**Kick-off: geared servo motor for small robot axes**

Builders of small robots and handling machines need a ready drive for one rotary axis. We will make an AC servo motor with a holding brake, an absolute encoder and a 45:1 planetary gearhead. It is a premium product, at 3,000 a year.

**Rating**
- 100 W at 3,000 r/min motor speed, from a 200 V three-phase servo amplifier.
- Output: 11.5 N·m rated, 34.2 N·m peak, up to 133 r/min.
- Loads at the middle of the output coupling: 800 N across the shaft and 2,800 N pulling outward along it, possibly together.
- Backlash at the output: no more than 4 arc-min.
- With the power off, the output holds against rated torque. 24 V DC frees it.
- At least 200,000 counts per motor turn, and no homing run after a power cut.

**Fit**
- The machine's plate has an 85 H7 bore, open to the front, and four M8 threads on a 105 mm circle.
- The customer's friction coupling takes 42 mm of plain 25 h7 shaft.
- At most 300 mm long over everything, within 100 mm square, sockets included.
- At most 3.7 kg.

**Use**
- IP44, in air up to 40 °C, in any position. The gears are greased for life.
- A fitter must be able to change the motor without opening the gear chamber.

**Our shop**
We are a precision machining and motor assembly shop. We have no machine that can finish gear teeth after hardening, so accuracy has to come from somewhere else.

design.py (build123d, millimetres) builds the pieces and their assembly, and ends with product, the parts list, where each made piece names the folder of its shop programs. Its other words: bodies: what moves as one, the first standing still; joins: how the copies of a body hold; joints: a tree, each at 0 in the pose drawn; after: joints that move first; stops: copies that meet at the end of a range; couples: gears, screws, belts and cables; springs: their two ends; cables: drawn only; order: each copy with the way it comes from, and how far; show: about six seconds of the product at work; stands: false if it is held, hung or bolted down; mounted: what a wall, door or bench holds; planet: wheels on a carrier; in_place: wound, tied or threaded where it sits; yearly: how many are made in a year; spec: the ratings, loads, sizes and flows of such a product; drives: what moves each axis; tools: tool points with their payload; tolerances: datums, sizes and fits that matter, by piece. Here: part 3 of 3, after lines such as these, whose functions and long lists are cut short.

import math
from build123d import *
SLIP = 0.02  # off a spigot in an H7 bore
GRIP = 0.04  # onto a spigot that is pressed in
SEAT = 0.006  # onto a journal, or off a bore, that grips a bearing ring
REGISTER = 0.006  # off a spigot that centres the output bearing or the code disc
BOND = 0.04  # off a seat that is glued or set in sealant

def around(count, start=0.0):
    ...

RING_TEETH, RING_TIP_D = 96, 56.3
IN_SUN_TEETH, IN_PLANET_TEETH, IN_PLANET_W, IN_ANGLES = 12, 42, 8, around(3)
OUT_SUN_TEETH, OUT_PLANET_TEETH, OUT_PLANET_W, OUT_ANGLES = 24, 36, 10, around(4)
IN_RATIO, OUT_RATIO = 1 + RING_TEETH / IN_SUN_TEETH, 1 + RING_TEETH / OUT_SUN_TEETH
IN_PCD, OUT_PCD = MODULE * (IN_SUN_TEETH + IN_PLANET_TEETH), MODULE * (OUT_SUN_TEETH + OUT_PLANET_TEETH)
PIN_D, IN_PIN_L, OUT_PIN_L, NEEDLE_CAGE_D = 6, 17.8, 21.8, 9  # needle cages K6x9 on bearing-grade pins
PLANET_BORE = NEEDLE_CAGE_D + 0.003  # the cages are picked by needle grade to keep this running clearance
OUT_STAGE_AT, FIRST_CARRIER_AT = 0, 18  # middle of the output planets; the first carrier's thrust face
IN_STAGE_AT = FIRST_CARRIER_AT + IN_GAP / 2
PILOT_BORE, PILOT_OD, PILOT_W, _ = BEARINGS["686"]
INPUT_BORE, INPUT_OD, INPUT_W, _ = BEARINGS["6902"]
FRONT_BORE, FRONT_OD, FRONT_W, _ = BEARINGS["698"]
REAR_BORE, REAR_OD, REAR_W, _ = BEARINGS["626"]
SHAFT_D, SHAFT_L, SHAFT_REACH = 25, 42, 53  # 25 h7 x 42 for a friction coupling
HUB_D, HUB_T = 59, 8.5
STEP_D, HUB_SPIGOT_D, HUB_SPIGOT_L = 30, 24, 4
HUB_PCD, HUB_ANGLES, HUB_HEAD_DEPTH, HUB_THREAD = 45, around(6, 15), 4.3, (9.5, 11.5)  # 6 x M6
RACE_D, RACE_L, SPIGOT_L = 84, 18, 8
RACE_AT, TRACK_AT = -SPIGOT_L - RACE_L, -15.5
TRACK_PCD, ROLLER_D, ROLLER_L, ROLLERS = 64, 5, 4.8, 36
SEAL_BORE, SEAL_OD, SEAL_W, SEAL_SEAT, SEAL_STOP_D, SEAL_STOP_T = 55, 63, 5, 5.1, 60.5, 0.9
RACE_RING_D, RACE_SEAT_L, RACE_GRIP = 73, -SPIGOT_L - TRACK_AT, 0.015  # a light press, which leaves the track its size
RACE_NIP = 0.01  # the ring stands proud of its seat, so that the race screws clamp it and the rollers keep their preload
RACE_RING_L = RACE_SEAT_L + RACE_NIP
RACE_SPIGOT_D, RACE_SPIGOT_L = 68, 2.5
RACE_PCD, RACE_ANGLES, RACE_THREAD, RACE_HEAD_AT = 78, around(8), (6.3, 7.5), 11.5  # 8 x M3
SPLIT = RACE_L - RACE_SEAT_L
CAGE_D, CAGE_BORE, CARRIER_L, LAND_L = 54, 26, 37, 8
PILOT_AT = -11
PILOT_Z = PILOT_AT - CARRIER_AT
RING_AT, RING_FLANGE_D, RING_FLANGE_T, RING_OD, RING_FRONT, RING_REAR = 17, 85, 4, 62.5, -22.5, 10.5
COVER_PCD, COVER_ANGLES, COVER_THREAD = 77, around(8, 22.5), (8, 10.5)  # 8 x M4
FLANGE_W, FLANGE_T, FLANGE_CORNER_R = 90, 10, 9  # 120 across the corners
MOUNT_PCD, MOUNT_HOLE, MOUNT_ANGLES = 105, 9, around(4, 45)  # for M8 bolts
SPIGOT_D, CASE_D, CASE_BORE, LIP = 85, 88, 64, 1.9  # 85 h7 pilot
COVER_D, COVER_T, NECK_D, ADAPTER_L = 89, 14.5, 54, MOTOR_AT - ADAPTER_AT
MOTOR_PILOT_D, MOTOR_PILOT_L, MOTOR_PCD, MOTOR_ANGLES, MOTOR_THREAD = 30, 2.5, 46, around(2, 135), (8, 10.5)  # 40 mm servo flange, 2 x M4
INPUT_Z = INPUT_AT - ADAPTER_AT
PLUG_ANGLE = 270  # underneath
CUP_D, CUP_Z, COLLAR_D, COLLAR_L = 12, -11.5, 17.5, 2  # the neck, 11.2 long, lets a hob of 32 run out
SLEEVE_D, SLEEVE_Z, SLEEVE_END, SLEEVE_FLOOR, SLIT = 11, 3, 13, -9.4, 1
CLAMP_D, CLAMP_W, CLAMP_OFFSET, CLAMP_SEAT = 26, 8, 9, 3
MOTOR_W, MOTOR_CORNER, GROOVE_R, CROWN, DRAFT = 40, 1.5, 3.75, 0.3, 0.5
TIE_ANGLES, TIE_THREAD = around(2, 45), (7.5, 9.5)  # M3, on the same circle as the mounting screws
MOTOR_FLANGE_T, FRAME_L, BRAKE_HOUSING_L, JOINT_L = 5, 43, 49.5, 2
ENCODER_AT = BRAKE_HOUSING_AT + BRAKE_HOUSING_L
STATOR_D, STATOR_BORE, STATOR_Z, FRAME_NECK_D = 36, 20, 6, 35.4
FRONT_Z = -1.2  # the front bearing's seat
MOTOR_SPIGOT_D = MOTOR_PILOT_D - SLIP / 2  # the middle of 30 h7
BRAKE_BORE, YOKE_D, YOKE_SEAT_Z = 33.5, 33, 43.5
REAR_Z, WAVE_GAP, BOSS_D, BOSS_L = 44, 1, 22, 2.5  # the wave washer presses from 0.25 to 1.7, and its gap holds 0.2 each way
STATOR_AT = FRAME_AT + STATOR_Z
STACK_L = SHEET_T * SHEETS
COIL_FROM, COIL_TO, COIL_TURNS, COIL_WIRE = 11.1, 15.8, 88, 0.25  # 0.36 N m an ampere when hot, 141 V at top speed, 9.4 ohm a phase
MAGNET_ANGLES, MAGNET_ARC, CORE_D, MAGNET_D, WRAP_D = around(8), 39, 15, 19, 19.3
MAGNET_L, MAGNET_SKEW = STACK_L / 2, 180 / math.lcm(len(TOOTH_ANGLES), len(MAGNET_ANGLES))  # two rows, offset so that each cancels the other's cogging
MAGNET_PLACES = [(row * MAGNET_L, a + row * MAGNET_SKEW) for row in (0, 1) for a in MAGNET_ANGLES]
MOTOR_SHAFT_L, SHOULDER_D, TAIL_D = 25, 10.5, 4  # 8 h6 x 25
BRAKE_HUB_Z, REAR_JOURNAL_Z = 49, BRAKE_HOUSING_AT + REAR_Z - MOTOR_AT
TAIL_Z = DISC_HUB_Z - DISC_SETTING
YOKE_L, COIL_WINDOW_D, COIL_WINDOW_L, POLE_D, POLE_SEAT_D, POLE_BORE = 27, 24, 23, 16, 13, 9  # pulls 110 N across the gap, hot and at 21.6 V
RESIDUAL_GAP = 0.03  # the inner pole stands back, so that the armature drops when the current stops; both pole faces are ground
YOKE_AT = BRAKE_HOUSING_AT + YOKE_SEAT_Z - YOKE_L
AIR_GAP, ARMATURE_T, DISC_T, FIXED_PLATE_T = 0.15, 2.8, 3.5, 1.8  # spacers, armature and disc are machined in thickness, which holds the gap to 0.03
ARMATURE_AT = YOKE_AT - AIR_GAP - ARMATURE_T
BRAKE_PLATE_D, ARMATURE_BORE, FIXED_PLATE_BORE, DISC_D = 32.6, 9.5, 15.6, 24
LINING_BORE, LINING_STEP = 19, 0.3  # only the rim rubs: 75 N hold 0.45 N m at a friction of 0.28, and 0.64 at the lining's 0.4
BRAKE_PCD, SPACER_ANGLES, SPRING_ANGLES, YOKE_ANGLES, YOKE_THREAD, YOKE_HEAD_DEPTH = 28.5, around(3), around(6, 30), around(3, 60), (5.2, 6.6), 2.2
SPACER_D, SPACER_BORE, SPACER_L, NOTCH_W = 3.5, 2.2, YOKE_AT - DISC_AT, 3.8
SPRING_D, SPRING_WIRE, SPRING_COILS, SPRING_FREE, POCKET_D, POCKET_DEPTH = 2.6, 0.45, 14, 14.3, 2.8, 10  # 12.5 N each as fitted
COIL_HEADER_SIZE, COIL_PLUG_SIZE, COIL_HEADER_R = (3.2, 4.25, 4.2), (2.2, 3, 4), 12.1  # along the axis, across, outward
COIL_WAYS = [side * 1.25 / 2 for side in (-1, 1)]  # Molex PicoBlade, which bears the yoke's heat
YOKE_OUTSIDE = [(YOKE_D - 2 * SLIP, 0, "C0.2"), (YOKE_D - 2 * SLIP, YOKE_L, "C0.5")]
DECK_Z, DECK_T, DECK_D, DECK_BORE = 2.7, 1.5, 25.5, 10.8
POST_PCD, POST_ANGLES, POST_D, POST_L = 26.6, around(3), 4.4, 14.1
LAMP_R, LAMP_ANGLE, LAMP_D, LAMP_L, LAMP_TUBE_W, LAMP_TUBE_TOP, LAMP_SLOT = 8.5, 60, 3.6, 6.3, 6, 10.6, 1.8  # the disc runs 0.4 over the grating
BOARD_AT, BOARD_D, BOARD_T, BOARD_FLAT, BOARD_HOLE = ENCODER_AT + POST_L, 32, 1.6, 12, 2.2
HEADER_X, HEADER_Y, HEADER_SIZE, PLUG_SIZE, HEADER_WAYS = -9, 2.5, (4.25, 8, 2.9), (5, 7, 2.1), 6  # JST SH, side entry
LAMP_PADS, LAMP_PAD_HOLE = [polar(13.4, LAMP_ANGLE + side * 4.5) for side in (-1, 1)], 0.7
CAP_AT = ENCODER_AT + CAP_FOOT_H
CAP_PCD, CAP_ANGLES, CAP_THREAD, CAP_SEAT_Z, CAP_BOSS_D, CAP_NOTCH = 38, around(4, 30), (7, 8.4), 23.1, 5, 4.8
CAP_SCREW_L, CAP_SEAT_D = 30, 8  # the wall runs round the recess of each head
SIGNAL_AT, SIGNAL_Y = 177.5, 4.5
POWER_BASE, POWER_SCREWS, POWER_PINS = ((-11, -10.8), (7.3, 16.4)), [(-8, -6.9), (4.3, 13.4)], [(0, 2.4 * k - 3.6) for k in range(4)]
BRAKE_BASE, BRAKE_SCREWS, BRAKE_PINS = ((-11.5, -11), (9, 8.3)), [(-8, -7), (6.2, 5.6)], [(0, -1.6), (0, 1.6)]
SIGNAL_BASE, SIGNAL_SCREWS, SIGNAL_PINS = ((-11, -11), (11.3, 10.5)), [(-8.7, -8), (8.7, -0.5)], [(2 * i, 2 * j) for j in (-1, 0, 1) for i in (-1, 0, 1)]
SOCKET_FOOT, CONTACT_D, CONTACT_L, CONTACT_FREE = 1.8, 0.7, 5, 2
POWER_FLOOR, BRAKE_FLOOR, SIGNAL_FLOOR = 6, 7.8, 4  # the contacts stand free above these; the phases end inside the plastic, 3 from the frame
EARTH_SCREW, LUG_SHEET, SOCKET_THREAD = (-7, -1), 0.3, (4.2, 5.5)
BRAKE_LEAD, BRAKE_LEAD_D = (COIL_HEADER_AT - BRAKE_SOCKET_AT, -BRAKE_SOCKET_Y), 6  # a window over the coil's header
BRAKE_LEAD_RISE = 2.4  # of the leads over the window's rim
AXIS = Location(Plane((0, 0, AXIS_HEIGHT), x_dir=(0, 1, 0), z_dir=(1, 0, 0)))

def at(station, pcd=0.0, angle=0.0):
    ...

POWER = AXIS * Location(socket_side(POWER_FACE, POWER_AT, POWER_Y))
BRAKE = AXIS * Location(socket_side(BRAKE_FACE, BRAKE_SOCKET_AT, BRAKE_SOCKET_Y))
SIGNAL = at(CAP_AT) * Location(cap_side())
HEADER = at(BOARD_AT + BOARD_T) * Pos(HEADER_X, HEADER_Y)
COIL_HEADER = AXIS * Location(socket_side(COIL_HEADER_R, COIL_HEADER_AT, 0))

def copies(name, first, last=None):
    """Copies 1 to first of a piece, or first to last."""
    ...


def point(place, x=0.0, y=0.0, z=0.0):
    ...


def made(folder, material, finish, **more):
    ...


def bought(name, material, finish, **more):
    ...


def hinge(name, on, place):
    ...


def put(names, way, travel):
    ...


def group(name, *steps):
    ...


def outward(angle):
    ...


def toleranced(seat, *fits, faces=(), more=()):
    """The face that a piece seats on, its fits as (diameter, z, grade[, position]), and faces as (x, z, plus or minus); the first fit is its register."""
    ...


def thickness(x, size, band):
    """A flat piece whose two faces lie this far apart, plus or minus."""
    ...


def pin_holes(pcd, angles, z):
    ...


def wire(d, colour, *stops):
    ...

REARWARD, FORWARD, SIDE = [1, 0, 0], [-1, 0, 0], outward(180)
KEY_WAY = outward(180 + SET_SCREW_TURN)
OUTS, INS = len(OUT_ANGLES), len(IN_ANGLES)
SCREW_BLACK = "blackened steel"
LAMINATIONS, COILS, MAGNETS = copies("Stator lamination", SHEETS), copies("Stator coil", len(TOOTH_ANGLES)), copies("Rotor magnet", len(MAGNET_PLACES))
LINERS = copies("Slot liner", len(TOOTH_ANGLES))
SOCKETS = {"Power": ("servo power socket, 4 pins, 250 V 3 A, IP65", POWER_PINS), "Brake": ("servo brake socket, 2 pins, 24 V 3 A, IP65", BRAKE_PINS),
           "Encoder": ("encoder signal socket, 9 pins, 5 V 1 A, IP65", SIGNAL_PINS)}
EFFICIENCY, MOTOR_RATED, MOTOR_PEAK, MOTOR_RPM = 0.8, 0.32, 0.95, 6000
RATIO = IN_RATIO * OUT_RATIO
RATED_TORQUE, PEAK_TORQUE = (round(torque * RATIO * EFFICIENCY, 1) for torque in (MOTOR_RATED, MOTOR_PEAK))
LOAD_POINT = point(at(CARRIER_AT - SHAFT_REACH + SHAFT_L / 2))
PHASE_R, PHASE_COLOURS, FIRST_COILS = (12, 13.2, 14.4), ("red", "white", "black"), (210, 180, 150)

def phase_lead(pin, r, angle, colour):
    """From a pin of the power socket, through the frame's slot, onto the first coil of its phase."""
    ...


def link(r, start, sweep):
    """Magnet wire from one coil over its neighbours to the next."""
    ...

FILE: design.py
def brake_lead(pin, y):
    """The brake socket's pigtail, to the plug on the coil: it crosses over inside the socket, clear of the window's rim."""
    start, end = BRAKE_PINS[pin][1], BRAKE_LEAD[1] + y
    return wire(0.6, "yellow", (BRAKE, (*BRAKE_PINS[pin], BRAKE_FLOOR + CONTACT_FREE - CONTACT_L), (0, 0, -1)),
                (BRAKE, (BRAKE_LEAD[0] / 2, (start + end) / 2, BRAKE_LEAD_RISE), (0, end - start, -BRAKE_LEAD_RISE)),
                (BRAKE, (BRAKE_LEAD[0], end, 0), (0, 0, -1)), (COIL_HEADER, (0, y, 1 + COIL_PLUG_SIZE[2]), (0, 0, -1)))


def coil_end(y):
    return wire(0.3, "copper-coloured", (COIL_HEADER, (0, y, 0.2), (0, 0, -1)), (COIL_HEADER, (0, y, -0.5), (0, 0, -1)))


def signal_lead(pin, way, colour):
    """With a loop beside the board's flat, so that the cover lifts far enough to pull the plug."""
    (z, y), across = SIGNAL_PINS[pin], way - (HEADER_WAYS - 1) / 2
    down, up = SIGNAL_Y + y + (z - 1) / 2, HEADER_Y + across
    return wire(0.5, colour, (SIGNAL, (z, y, SIGNAL_FLOOR + CONTACT_FREE - CONTACT_L), (0, 0, -1)), (AXIS, (-17.3, down, SIGNAL_AT - 5), (0, 0, -1)),
                (AXIS, (-15.9, (down + up) / 2, CAP_AT + 2), (2.8, up - down, 0)), (AXIS, (-14.5, up, SIGNAL_AT - 5), (0, 0, 1)),
                (HEADER, (-1.5 - PLUG_SIZE[0] / 2, across, 1.45), (1, 0, 0)))


def lamp_lead(pad, y, colour):
    lamp = at(ENCODER_AT + DECK_Z + DECK_T, 2 * LAMP_R, LAMP_ANGLE)
    return wire(0.5, colour, (lamp, (LAMP_D / 2 - 0.05, y, 1), (1, 0, 0)), (AXIS, (*pad, ENCODER_AT + 9), (0, 0, 1)), (AXIS, (*pad, BOARD_AT), (0, 0, 1)))


product = {
    "name": "Geared AC servo motor with brake, 100 W, 45:1 planetary gearhead",
    "yearly": 3000,
    "pieces": {
        "Gear housing": made("gear_housing", "aluminium A356", "matt aluminium"),
        "Output shaft": made("output_shaft", "steel C45", "bright steel"),
        "Output carrier": made("output_carrier", "alloy steel 42CrMo4", "steel"),
        "Cross roller outer race": made("outer_race", "bearing steel 100Cr6", "blackened steel"),
        "Cross roller race ring": made("race_ring", "bearing steel 100Cr6", "steel"),
        "Ring gear": made("ring_gear", "alloy steel 42CrMo4", "steel"),
        "Output planet": made("output_planet", "case-hardening steel 16MnCr5", "steel"),
        "Input planet": made("input_planet", "case-hardening steel 16MnCr5", "steel"),
        "Output sun": made("output_sun", "case-hardening steel 16MnCr5", "steel"),
        "First carrier": made("first_carrier", "steel C45", "steel"),
        "Carrier ring": made("carrier_ring", "mild steel S235", "steel"),
        "Input sun": made("input_sun", "case-hardening steel 16MnCr5", "steel"),
        "Clamp ring": made("clamp_ring", "steel C45", "blackened steel"),
        "Adapter": made("adapter", "aluminium 6061-T6", "aluminium"),
        "Motor flange": made("motor_flange", "aluminium 6061-T6", "matt aluminium"),
        "Stator frame": made("stator_frame", "aluminium 6063-T6", "black paint"),
        "Brake housing": made("brake_housing", "aluminium 6063-T6", "black paint"),
        "Stator lamination": made("lamination", "electrical steel M400-50A", "steel"),
        "Stator insulator": made("stator_insulator", "PBT-GF30 V0", "ivory plastic"),
        "Rotor shaft": made("motor_shaft", "steel C45", "bright steel"),
        "Magnet ring": made("magnet_ring", "PBT-GF30 V0", "black plastic"),
        "Brake yoke": made("brake_yoke", "free-cutting steel 11SMnPb30", "zinc steel"),
        "Brake pole": made("brake_pole", "free-cutting steel 11SMnPb30", "zinc steel"),
        "Brake armature": made("brake_armature", "mild steel S235", "steel"),
        "Brake plate": made("brake_plate", "mild steel S235", "steel"),
        "Friction disc": made("friction_disc", "bakelite", "brown plastic"),
        "Brake hub": made("brake_hub", "steel C45", "blackened steel"),
        "Brake spacer": made("brake_spacer", "stainless steel 303", "stainless steel"),
        "Brake spring": made("brake_spring", "spring steel", "steel"),
        "Encoder base": made("encoder_base", "PPS-GF40", "black plastic"),
        "Disc hub": made("disc_hub", "aluminium 6061-T6", "aluminium"),
        "Encoder board": made("encoder_board", "FR4", "green plastic"),
        "Cover gasket": made("cover_gasket", "rubber NBR", "black rubber"),
        "Encoder cover": made("encoder_cover", "PBT-GF30 V0", "black plastic"),
        "Bearing roller": bought("cross roller bearing roller 5 x 4.8, 62 HRC", "bearing steel 100Cr6", "steel"),
        "Roller cage": bought(f"sheet steel cage for {ROLLERS} crossed rollers of {ROLLER_D}, pitch circle {TRACK_PCD}", "stainless steel 304", "stainless steel"),
        "Output seal": bought("rotary shaft lip seal G 55 x 63 x 5, NBR", "rubber NBR", "black rubber", grams=6),
        "O-ring": {"bought": "ORING 64x1.5", "material": "rubber NBR"},
        "Race O-ring": {"bought": "ORING 68x1", "material": "rubber NBR"},
        "Output needle bearing": bought("needle roller and cage K6x9x10", "bearing steel 100Cr6", "steel", grams=1.4),
        "Input needle bearing": bought("needle roller and cage K6x9x8", "bearing steel 100Cr6", "steel", grams=1.1),
        "Output planet pin": bought(f"hardened and ground needle roller DIN 5402-3 {PIN_D} x {OUT_PIN_L}, grade G2", "bearing steel 100Cr6", "steel"),
        "Input planet pin": bought(f"hardened and ground needle roller DIN 5402-3 {PIN_D} x {IN_PIN_L}, grade G2", "bearing steel 100Cr6", "steel"),
        "Thrust washer": bought("hardened shim washer DIN 988 6 x 12 x 0.5", "spring steel", "steel"),
        # The 6902 has rubber seals, which keep the grease from the motor, and the others shields; balls and seals are left out
        **{f"{name} bearing {ring}": {"bought": f"BEARING {number}"} for name, number in (("Pilot", 686), ("Input", 6902), ("Front", 698), ("Rear", 626)) for ring in ("outer", "inner")},
        **{f"{name} circlip": bought(f"retaining ring {size}", "spring steel", "blackened steel", flexible=True)
           for name, size in (("Adapter", "DIN 472 28 x 1.2"), ("Sun", "DIN 471 15 x 1"), ("Clamp", "DIN 471 11 x 1"), ("Flange", "DIN 472 19 x 1"), ("Shaft", "DIN 471 8 x 0.8"))},
        "Wave washer": bought("wave spring washer 14.5 x 18.6 x 0.25, free height 1.7", "spring steel", "steel", flexible=True),
        "Lock washer": bought("spring lock washer DIN 7980 M4, mechanically zinc plated, trivalent passivation", "spring steel", "brass"),
        "Hub screw": bought("low head cap screw DIN 7984 M6x12, thread lock", "bolt steel 23MnB4", SCREW_BLACK,
                            threads=[{"male": True, "d": 6, "pitch": 1, "from": [0, 0, 0], "to": [0, 0, -12]}]),

        # The lock is a dry patch on the thread; it also seals the plug and the socket screws, whose holes go through the wall
        **{name: {"bought": size + " thread lock", "finish": SCREW_BLACK} for name, size in (
            ("Race screw", "ISO4762 M3x25"), ("Adapter screw", "ISO4762 M4x25"), ("Clamp screw", "ISO4762 M3x10"), ("Flange screw", "ISO4762 M3x8"),
            ("Spacer screw", "ISO4762 M2x12"), ("Yoke screw", "ISO4762 M2x8"), ("Board screw", "ISO4762 M2x20"),
            ("Brake hub screw", "ISO4026 M3x4"), ("Disc hub screw", "ISO4026 M2x3"), ("Socket screw", "ISO7045 M2x5"))},
        **{name: {"bought": size + " thread lock", "finish": "zinc steel"} for name, size in (("Access plug", "ISO4026 M8x8"), ("Tie screw", "ISO4762 M3x55"))},
        "Motor screw": {"bought": "ISO4762 M4x12", "finish": SCREW_BLACK},
        "Encoder socket screw": {"bought": "TAPPING 2.2x6.5", "finish": SCREW_BLACK},
        "Earth screw": {"bought": "ISO7045 M2x3", "finish": "zinc steel"},
        "Cover screw": bought(f"pan head screw JIS B 1111 M2x{CAP_SCREW_L}, thread lock", "cold-heading steel C10C", "zinc steel",
                              threads=[{"male": True, "d": 2, "pitch": 0.4, "from": [0, 0, 0], "to": [0, 0, -CAP_SCREW_L]}]),
        "Stator coil": bought(f"enamelled copper magnet wire {COIL_WIRE} mm, winding of {COIL_TURNS} turns, 200 V 0.9 A", "copper wire", "copper", grams=3),
        "Slot liner": bought("creased slot liner of aramid insulating paper 0.13", "aramid paper", "ivory", grams=0.06),
        "Winding shield": bought("washer of aramid insulating paper 35 x 16 x 0.13", "aramid paper", "ivory", grams=0.09),
        "Stator potting": bought("heat-conducting epoxy potting resin, class F", "epoxy", "black plastic", grams=10),
        "Rotor magnet": bought(f"NdFeB arc magnet N42SH, R7.5 x R9.5 x {MAGNET_L:g}, {MAGNET_ARC} degrees", "neodymium", "nickel", grams=1.35),  # north and south outward in turn, alike in both rows
        "Rotor wrap": bought("glass fibre banding tape", "glass fibre", "tan plastic", grams=0.5),
        "Brake coil": bought("self-bonded brake coil 24 V 6.3 W 91 ohm, for 0.32 N m", "copper", "copper", grams=26),
        "Encoder lamp": bought("infrared LED 850 nm with collimating lens, 20 mA", "acrylic", "clear", grams=0.2),
        "Encoder grating": bought("glass index grating 4 x 4 x 0.5", "glass", "clear"),
        "Encoder disc": bought("glass code disc 21 x 7 x 1, 18 bit absolute encoder", "glass", "clear"),
        "Turn magnet": {"bought": "MAGNET 4x2"},
        **{f"{name} socket": bought(unit, "PBT-GF30 V0", "black plastic") for name, (unit, _) in SOCKETS.items()},
        **{f"{name} contact": bought(unit, "brass C360", "gold") for name, (unit, _) in SOCKETS.items()},
        **{f"{name} socket seal": bought(f"flat gasket sold with the {name.lower()} socket", "rubber NBR", "black rubber") for name in SOCKETS},
        "Brake coil header": bought("Molex PicoBlade 53047-0210 keyed connector, 2 ways, 1 A, 105 C", "PA6 V0", "ivory plastic"),
        "Brake coil plug": bought("Molex PicoBlade 51021-0200 keyed plug, 2 ways, 1 A, 105 C", "PA6 V0", "white plastic"),
        "Board header": bought("JST SM06B-SRSS-TB keyed board connector, 6 ways, 1 A", "PA6 V0", "ivory plastic"),
        "Board plug": bought("JST SHR-06V-S keyed plug, 6 ways, 1 A", "PA6 V0", "white plastic"),
        "Earth lock washer": bought("serrated lock washer DIN 6798 A 2.2", "spring steel", "zinc steel"),
        "Earth lug": bought("earth solder lug M2", "brass C260", "brass"),
        "Hot surface sign": bought("self-adhesive hot-surface label ISO 7010-W017, 17 mm wide, black on yellow, good for 120 C", "acrylic", "yellow plastic", grams=0.03),
    },
    "bodies": {
        "housing": ["Gear housing-1"],
        "output": ["Output shaft-1", "Output carrier-1", "Pilot bearing outer-1", *copies("Hub screw", len(HUB_ANGLES)), *copies("Output planet pin", OUTS),
                   *copies("Output needle bearing", OUTS), *copies("Thrust washer", 2 * OUTS)],
        **{f"output planet {k + 1}": [name] for k, name in enumerate(copies("Output planet", OUTS))},
        "first carrier": ["First carrier-1", "Output sun-1", "Carrier ring-1", "Pilot bearing inner-1", *copies("Input planet pin", INS), *copies("Input needle bearing", INS),
                          *copies("Thrust washer", 2 * OUTS + 1, 2 * (OUTS + INS))],
        **{f"input planet {k + 1}": [name] for k, name in enumerate(copies("Input planet", INS))},
        "rotor": ["Rotor shaft-1", *MAGNETS, *copies("Magnet ring", 2), "Rotor wrap-1", "Front bearing inner-1", "Rear bearing inner-1", "Shaft circlip-1", "Input sun-1", "Input bearing inner-1",
                  "Sun circlip-1", "Clamp ring-1", "Clamp screw-1", "Clamp circlip-1", "Brake hub-1", "Brake hub screw-1", "Friction disc-1", "Disc hub-1", "Disc hub screw-1",
                  "Encoder disc-1", "Turn magnet-1"],
        "armature": ["Brake armature-1"],
    },
    "joins": [
        ["Cross roller race ring-1", "Cross roller outer race-1", "press"], ["Output seal-1", "Cross roller outer race-1", "press"],
        *[[pin, "Output carrier-1", "press"] for pin in copies("Output planet pin", OUTS)],
        *[[pin, plate, "press"] for pin in copies("Input planet pin", INS) for plate in ("First carrier-1", "Carrier ring-1")],
        ["Output sun-1", "First carrier-1", "press"], ["Pilot bearing inner-1", "Output sun-1", "press"],
        ["Input bearing inner-1", "Input sun-1", "press"], ["Front bearing inner-1", "Rotor shaft-1", "press"], ["Rear bearing inner-1", "Rotor shaft-1", "press"],
        ["Clamp ring-1", "Input sun-1", "clamp"], ["Input sun-1", "Rotor shaft-1", "clamp"],
        *[[end, "Stator frame-1", "glue"] for end in ("Motor flange-1", "Brake housing-1")],  # liquid sealant, while the screws carry the load
        *[[sheet, below, "glue"] for sheet, below in zip(LAMINATIONS[1:], LAMINATIONS)],  # the strip's bonding varnish, baked under load
        *[[sheet, "Stator frame-1", "press"] for sheet in LAMINATIONS],  # a shrink fit
        ["Stator insulator-1", LAMINATIONS[0], "glue"], ["Stator insulator-2", LAMINATIONS[-1], "glue"],
        *[[name, "Stator insulator-1", "glue"] for name in LINERS],
        *[[name, "Stator potting-1", "glue"] for name in (*COILS, "Stator frame-1")],
        ["Winding shield-1", "Motor flange-1", "glue"],
        ["Hot surface sign-1", "Brake housing-1", "glue"],
        *[[name, "Rotor shaft-1", "glue"] for name in MAGNETS + copies("Magnet ring", 2)], ["Rotor wrap-1", MAGNETS[0], "glue"],
        ["Brake pole-1", "Brake yoke-1", "press"], ["Brake coil-1", "Brake yoke-1", "glue"],
        ["Encoder lamp-1", "Encoder base-1", "glue"], ["Encoder grating-1", "Encoder base-1", "glue"],
        ["Encoder disc-1", "Disc hub-1", "glue"], ["Turn magnet-1", "Disc hub-1", "glue"],
        ["Board header-1", "Encoder board-1", "solder"], ["Brake coil header-1", "Brake yoke-1", "glue"],
        *[[f"{name} plug-1", f"{name} header-1", "press"] for name in ("Board", "Brake coil")],  # the plugs have a friction lock, and pull out by hand
    ],
    "joints": [
        {**hinge("output", "housing", at(TRACK_AT)), "after": {"brake release": AIR_GAP}},
        *[hinge(f"output planet {k + 1}", "output", at(OUT_STAGE_AT, OUT_PCD, a)) for k, a in enumerate(OUT_ANGLES)],
        hinge("first carrier", "housing", at(PILOT_AT + PILOT_W / 2)),
        *[hinge(f"input planet {k + 1}", "first carrier", at(IN_STAGE_AT, IN_PCD, a)) for k, a in enumerate(IN_ANGLES)],
        hinge("rotor", "housing", at(STATOR_AT + STACK_L / 2)),
        {"name": "brake release", "type": "slide", "on": "housing", "moves": "armature", "at": point(at(ARMATURE_AT)), "axis": REARWARD, "range": [0, AIR_GAP]},
    ],
    "stops": [{"joint": "brake release", "at": 0, "between": ["Brake armature-1", "Friction disc-1"]},
              {"joint": "brake release", "at": AIR_GAP, "between": ["Brake armature-1", "Brake yoke-1"]}],
    "couples": [
        *[{"follows": f"output planet {k}", "drive": "output", "ratio": -RING_TEETH / OUT_PLANET_TEETH, "between": [f"Output planet-{k}", "Ring gear-1"], "planet": True} for k in range(1, OUTS + 1)],
        {"follows": "first carrier", "drive": "output", "ratio": OUT_RATIO, "between": ["Output sun-1", "Output planet-1"], "planet": True},
        *[{"follows": f"input planet {k}", "drive": "first carrier", "ratio": -RING_TEETH / IN_PLANET_TEETH, "between": [f"Input planet-{k}", "Ring gear-1"], "planet": True} for k in range(1, INS + 1)],
        {"follows": "rotor", "drive": "first carrier", "ratio": IN_RATIO, "between": ["Input sun-1", "Input planet-1"], "planet": True},
    ],
    "springs": [{"copy": f"Brake spring-{k + 1}", "from": ["housing", point(at(YOKE_AT + POCKET_DEPTH, BRAKE_PCD, a))], "to": ["armature", point(at(YOKE_AT - AIR_GAP, BRAKE_PCD, a))]}
                for k, a in enumerate(SPRING_ANGLES)],
    # Supply rails, all from the amplifier in its cabinet, which holds the breaker and the overload protection:
    #   200 V three-phase, 0.9 A rated and 2.8 A peak: power socket pins 2 to 4 (U, V, W), each to four coils in series, joined in star; pin 1 earths the frame
    #   24 V, 0.26 A, through the emergency stop contact and the brake relay: brake socket and its plug to the brake coil; without it the springs hold the rotor
    #   5 V, 0.1 A, and the 3.6 V backup battery: encoder socket to the board, which drives the lamp and answers on the RS-485 pair; three contacts are spare
    # All contacts are crimped. Brake and encoder sockets come with plugged pigtails; the stator's leads snap into the power socket from behind
    "cables": [
        *[phase_lead(k + 1, PHASE_R[k], FIRST_COILS[k], PHASE_COLOURS[k]) for k in range(3)],
        *[link(PHASE_R[k], FIRST_COILS[k] + 90 * n, 90) for k in range(3) for n in range(3)],
        *[link(PHASE_R[1], FIRST_COILS[k] + 270, 30) for k in (1, 2)],
        wire(0.7, "green", (POWER, (*POWER_PINS[0], POWER_FLOOR + CONTACT_FREE - CONTACT_L), (0, 0, -1)), (POWER, (EARTH_SCREW[0] + 3.8, EARTH_SCREW[1], LUG_SHEET + 0.3), (-1, 0.6, -0.2))),
        *[brake_lead(pin, y) for pin, y in enumerate(COIL_WAYS)], *[coil_end(y) for y in COIL_WAYS],
        *[signal_lead(pin, way, colour) for way, (pin, colour) in enumerate(((1, "red"), (2, "black"), (4, "blue"), (5, "white"), (7, "orange"), (8, "grey")))],
        lamp_lead(LAMP_PADS[0], -0.4, "black"), lamp_lead(LAMP_PADS[1], 0.4, "red"),
    ],
    "drives": [{"joint": "output", "by": ["Stator coil-1", "Rotor magnet-1"], "rated": RATED_TORQUE, "peak": PEAK_TORQUE, "speed": MOTOR_RPM * 6 / RATIO, "brake": True}],
    "tools": [{"on": "Output shaft-1", "at": LOAD_POINT, "payload_kg": 80}],
    "order": [
        group("output bearing",
              {"put": ["Output carrier-1"]},
              *[step for k, a in enumerate(OUT_ANGLES, 1) for step in (
                  group(f"output planet {k}", {"put": [f"Output planet-{k}"]}, put(f"Output needle bearing-{k}", REARWARD, 12)),
                  put(f"Thrust washer-{k}", outward(a), 20), put(f"Thrust washer-{k + OUTS}", outward(a), 20), put(f"@output planet {k}", outward(a), 25))],
              put(copies("Output planet pin", OUTS), REARWARD, 25),
              put("Roller cage-1", FORWARD, 18),
              *[put(f"Bearing roller-{k}", outward(a), 8) for k, a in enumerate(around(ROLLERS), 1)],
              put("Cross roller outer race-1", FORWARD, 25),
              put("Cross roller race ring-1", REARWARD, 30),
              put("Race O-ring-1", REARWARD, 22),
              put("Output seal-1", FORWARD, 10)),
        {"put": ["Gear housing-1"]},
        put("@output bearing", FORWARD, 25),
        put(copies("Race screw", len(RACE_ANGLES)), REARWARD, 35),
        put("O-ring-1", REARWARD, 10),
        put("Ring gear-1", REARWARD, 30),
        group("first stage",
              {"put": ["First carrier-1"]},
              put("Output sun-1", FORWARD, 8),
              put(["Pilot bearing outer-1", "Pilot bearing inner-1"], FORWARD, 8),
              put(copies("Input planet pin", INS), REARWARD, 10),
              put(copies("Thrust washer", 2 * OUTS + 1, 2 * OUTS + INS), REARWARD, 16),
              put(copies("Input needle bearing", INS), REARWARD, 16),
              put(copies("Input planet", INS), REARWARD, 16),
              put(copies("Thrust washer", 2 * OUTS + INS + 1, 2 * (OUTS + INS)), REARWARD, 8),
              put("Carrier ring-1", REARWARD, 8)),
        put("@first stage", REARWARD, 45),
        put("O-ring-2", REARWARD, 14),  # the gears are greased first; the grease is left out
        group("input side",
              {"put": ["Adapter-1"]},
              group("input shaft", {"put": ["Input sun-1"]}, put(["Input bearing outer-1", "Input bearing inner-1"], REARWARD, 22), put("Sun circlip-1", REARWARD, 15)),
              put("@input shaft", FORWARD, 46),
              put("Adapter circlip-1", FORWARD, 26),
              group("clamp", {"put": ["Clamp ring-1"]}, put("Clamp screw-1", outward(PLUG_ANGLE), 20)),
              put("@clamp", REARWARD, 20),
              put("Clamp circlip-1", REARWARD, 7)),
        put("@input side", REARWARD, 18),
        put(copies("Adapter screw", len(COVER_ANGLES)), REARWARD, 28),  # tightened while the gears turn, so that the ring settles on the planets
        put("Output shaft-1", FORWARD, 10),
        put(copies("Hub screw", len(HUB_ANGLES)), FORWARD, 15),
        group("motor",
              {"put": ["Motor flange-1"]},
              put(["Front bearing outer-1", "Front bearing inner-1"], REARWARD, 12),
              put("Flange circlip-1", REARWARD, 6),
              put("Winding shield-1", REARWARD, 4),
              group("rotor",
                    {"put": ["Rotor shaft-1"]},
                    put("Magnet ring-1", FORWARD, 40),
                    put("Magnet ring-2", REARWARD, 70),  # the bonding jig holds both rings by their ribs, at the rows' offset
                    *[put(name, outward(a), 6) for name, (_, a) in zip(MAGNETS, MAGNET_PLACES)],
                    {"put": ["Rotor wrap-1"], "in_place": "wound"}),  # then balanced in two planes
              put("@rotor", REARWARD, 35),
              put("Shaft circlip-1", FORWARD, 26),
              group("framed stator",
                    {"put": ["Stator frame-1"]},
                    group("stator",
                          {"put": LAMINATIONS[:1]},
                          *[put(name, REARWARD, 3) for name in LAMINATIONS[1:]],
                          put("Stator insulator-1", FORWARD, 5),
                          put(LINERS, REARWARD, 36),
                          put("Stator insulator-2", REARWARD, 5),
                          *[{"put": [name], "in_place": "wound"} for name in COILS]),
                    put("@stator", REARWARD, 44),
                    {"put": ["Stator potting-1"], "in_place": "poured"}),
              put("@framed stator", REARWARD, 105),
              put(copies("Flange screw", len(TIE_ANGLES)), FORWARD, 14),
              # The hub, on a mandrel through the pole, centres the disc before the springs clamp it; the brake then slides on in the open
              group("brake",
                    {"put": ["Brake yoke-1"]},
                    put("Brake pole-1", FORWARD, 28),
                    put("Brake coil-1", FORWARD, 24),
                    put("Brake coil header-1", FORWARD, 5),
                    put(copies("Brake spring", len(SPRING_ANGLES)), FORWARD, 14),
                    put(copies("Brake spacer", len(SPACER_ANGLES)), FORWARD, 5),
                    put("Brake armature-1", FORWARD, 10),
                    put("Friction disc-1", FORWARD, 6),
                    put("Brake hub-1", FORWARD, 6),
                    put("Brake plate-1", FORWARD, 12),
                    put(copies("Spacer screw", len(SPACER_ANGLES)), FORWARD, 14)),
              put("@brake", REARWARD, 60),
              put("Brake hub screw-1", KEY_WAY, 20),
              put(["Rear bearing outer-1", "Rear bearing inner-1"], REARWARD, 18),
              group("rear end", {"put": ["Brake housing-1"]}, put("Wave washer-1", FORWARD, 56)),
              put("@rear end", REARWARD, 65),
              put(copies("Yoke screw", len(YOKE_ANGLES)), REARWARD, 14),
              put(copies("Tie screw", len(TIE_ANGLES)), REARWARD, 58),
              put("Encoder base-1", REARWARD, 14),
              put("Encoder lamp-1", REARWARD, 12),
              put("Encoder grating-1", REARWARD, 6),
              group("code wheel", {"put": ["Disc hub-1"]}, put("Encoder disc-1", REARWARD, 4), put("Turn magnet-1", REARWARD, 4)),
              put("@code wheel", REARWARD, 12),
              put("Disc hub screw-1", KEY_WAY, 20),  # with a gauge of 0.4 under the disc
              group("board", {"put": ["Encoder board-1"]}, put("Board header-1", REARWARD, 3)),
              put("@board", REARWARD, 5),
              put(copies("Board screw", len(POST_ANGLES)), REARWARD, 22),  # the board is shifted on them until the detector's signals are even
              put("Board plug-1", SIDE, 8),
              put("Cover gasket-1", REARWARD, 22),
              put("Encoder cover-1", REARWARD, 24),
              put(copies("Cover screw", len(CAP_ANGLES)), REARWARD, 30),
              put("Earth lock washer-1", SIDE, 5),
              put("Earth lug-1", SIDE, 5),
              put("Earth screw-1", SIDE, 6),
              put("Brake coil plug-1", SIDE, 9),
              put([f"{name} socket seal-1" for name in SOCKETS], SIDE, 6),
              *[put([f"{name} socket-1", *copies(f"{name} contact", len(pins))], SIDE, 8) for name, (_, pins) in SOCKETS.items()],
              put(copies("Socket screw", len(POWER_SCREWS + BRAKE_SCREWS)), SIDE, 16),
              put(copies("Encoder socket screw", len(SIGNAL_SCREWS)), SIDE, 12),
              put("Hot surface sign-1", SIDE, 5)),
        put("@motor", REARWARD, 30),
        put(copies("Lock washer", len(MOTOR_ANGLES)), REARWARD, 122),
        put(copies("Motor screw", len(MOTOR_ANGLES)), REARWARD, 132),
        # The clamp screw is tightened only now, to 2.1 N m through the plug's hole; the order shows where it goes in
        put("Access plug-1", outward(PLUG_ANGLE), 14),
    ],
    "show": [{"move": {"brake release": AIR_GAP}, "seconds": 0.4}, {"move": {"output": 360}, "seconds": 2.6}, {"move": {"output": 180}, "seconds": 1.4},
             {"move": {"output": 270}, "seconds": 1.2}, {"move": {"brake release": 0}, "seconds": 0.4}],
    "stands": False,
    "mounted": ["Gear housing-1"],
    "tolerances": {
        "Brake yoke": toleranced([YOKE_D / 2 - 0.6, 0, 0], (YOKE_OUTSIDE[0][0], YOKE_L / 2, "js7"), (POLE_SEAT_D, YOKE_L - 2, "H7"),
                                 faces=[(POLE_D / 2 - 0.5, COIL_WINDOW_L, 0.01)]),
        "Brake pole": toleranced([POLE_D / 2 - 0.5, 0, COIL_WINDOW_L], (POLE_SEAT_D + GRIP, YOKE_L - 2, "js6"), faces=[(POLE_D / 2 - 1.5, RESIDUAL_GAP, 0.01)]),
        "Brake spacer": thickness((SPACER_D + SPACER_BORE) / 4, SPACER_L, 0.005),
        "Brake armature": thickness(-BRAKE_PCD / 2, ARMATURE_T, 0.005),
        "Friction disc": thickness((DISC_D + LINING_BORE) / 4, DISC_T, 0.02),
        "Input sun": toleranced([COLLAR_D / 2 - 0.6, 0, -INPUT_W], (INPUT_BORE + SEAT, -INPUT_W / 2, "js5"), (FRONT_BORE, SLEEVE_FLOOR / 2, "H6"),
                                (SLEEVE_D - SLIP, SLEEVE_Z + CLAMP_W / 2, "js7")),
        "Gear housing": toleranced([FLANGE_W / 2 - 1, 0, 0], (RACE_SPIGOT_D - REGISTER, -SPIGOT_L - RACE_SPIGOT_L / 2, "js6"),
                                   (RING_FLANGE_D, RING_AT + LIP / 2, "H7", 0.02), (SPIGOT_D, -SPIGOT_L / 2, "h7", 0.05)),
        "Cross roller race ring": toleranced([RACE_RING_D / 2 - 0.6, 0, RACE_RING_L], (RACE_SPIGOT_D, RACE_RING_L - 1.6, "H5"), (RACE_RING_D + RACE_GRIP, RACE_RING_L / 2, "js5"),
                                             faces=[(RACE_RING_D / 2 - 0.6, 0, RACE_NIP / 2)]),
        "Cross roller outer race": toleranced([RACE_D / 2 - 1, 0, RACE_L], (RACE_RING_D, RACE_L - RACE_SEAT_L / 2, "JS5"), faces=[(RACE_RING_D / 2 - 0.6, SPLIT, RACE_NIP / 2)]),
        "Ring gear": toleranced([RING_FLANGE_D / 2 - 1, 0, 0], (RING_FLANGE_D - SLIP, RING_FLANGE_T / 2, "js5")),
        "Output carrier": toleranced([SEAL_BORE / 2 - 2, 0, 0], (HUB_SPIGOT_D, HUB_SPIGOT_L / 2, "H6"), (PILOT_OD, PILOT_Z + PILOT_W / 2, "H6", 0.01),
                                     more=pin_holes(OUT_PCD, OUT_ANGLES, CARRIER_L - 2)),
        **{name: toleranced([PLANET_BORE / 2 + 2, 0, -width / 2], (PLANET_BORE, 0, "JS5")) for name, width in (("Output planet", OUT_PLANET_W), ("Input planet", IN_PLANET_W))},
        "Output shaft": toleranced([HUB_D / 2 - 2, 0, 0], (HUB_SPIGOT_D - SLIP, HUB_SPIGOT_L / 2, "js6"), (SHAFT_D, -SHAFT_REACH / 2, "h7")),
        "Adapter": toleranced([CASE_BORE / 2 + 3, 0, 0], (RING_FLANGE_D, -LIP / 2, "H7"), (INPUT_OD, INPUT_Z - INPUT_W / 2, "H7"), (MOTOR_PILOT_D, ADAPTER_L - 2, "H7")),
        "Motor flange": toleranced([MOTOR_W / 2 - 2, 0, 0], (MOTOR_SPIGOT_D, -MOTOR_PILOT_L / 2, "js6"), (FRONT_OD, FRONT_Z + FRONT_W / 2, "H7"),
                                   (FRAME_NECK_D - BOND, MOTOR_FLANGE_T + JOINT_L / 2, "js7"), faces=[(MOTOR_W / 2 - 1, MOTOR_FLANGE_T, 0.03), (FRONT_OD / 2 - 0.7, FRONT_Z, 0.03)]),
        "Stator frame": toleranced([MOTOR_W / 2 - 1, 0, 0], (FRAME_NECK_D, STATOR_Z / 2, "H7"), (STATOR_D, FRAME_L / 2, "JS6"), faces=[(MOTOR_W / 2 - 1, FRAME_L, 0.04)]),
        "Brake housing": toleranced([MOTOR_W / 2 - 1, 0, 0], (STATOR_D - BOND, -JOINT_L / 2, "js7"), (REAR_OD, REAR_Z + REAR_W / 2, "H7"),
                                    (YOKE_D, YOKE_SEAT_Z - 2, "H7"),
                                    faces=[(REAR_OD / 2 - 1, REAR_Z + REAR_W + WAVE_GAP, 0.05), (REAR_OD / 2 + 2, YOKE_SEAT_Z, 0.05), (MOTOR_W / 2 - 1, BRAKE_HOUSING_L, 0.05)]),
        "Rotor shaft": toleranced([SHOULDER_D / 2 - 0.7, 0, FRONT_Z + FRONT_W], (FRONT_BORE + SEAT, FRONT_Z + FRONT_W / 2, "js5"), (REAR_BORE + SEAT, REAR_JOURNAL_Z + REAR_W / 2, "js5"),
                                  (FRONT_BORE, -MOTOR_SHAFT_L / 2, "h6"), (TAIL_D - REGISTER, TAIL_Z + 1, "js5"), faces=[(REAR_BORE / 2 + 0.4, REAR_JOURNAL_Z, 0.05)]),
    },
    "spec": {"grams": 3300, "size": [269.5, FLANGE_W, FLANGE_W], "volts": 200, "watts": 100, "ip": 44, "rpm": 3000, "mates": [["Gear housing-1", f"PCD {MOUNT_PCD}"]],
             "loads": [{"on": "Output shaft-1", "newtons": 800, "way": [0, 0, -1], "at": LOAD_POINT}, {"on": "Output shaft-1", "newtons": 2800, "way": FORWARD, "at": LOAD_POINT},
                       {"joint": "output", "newton_metres": PEAK_TORQUE}]},
}
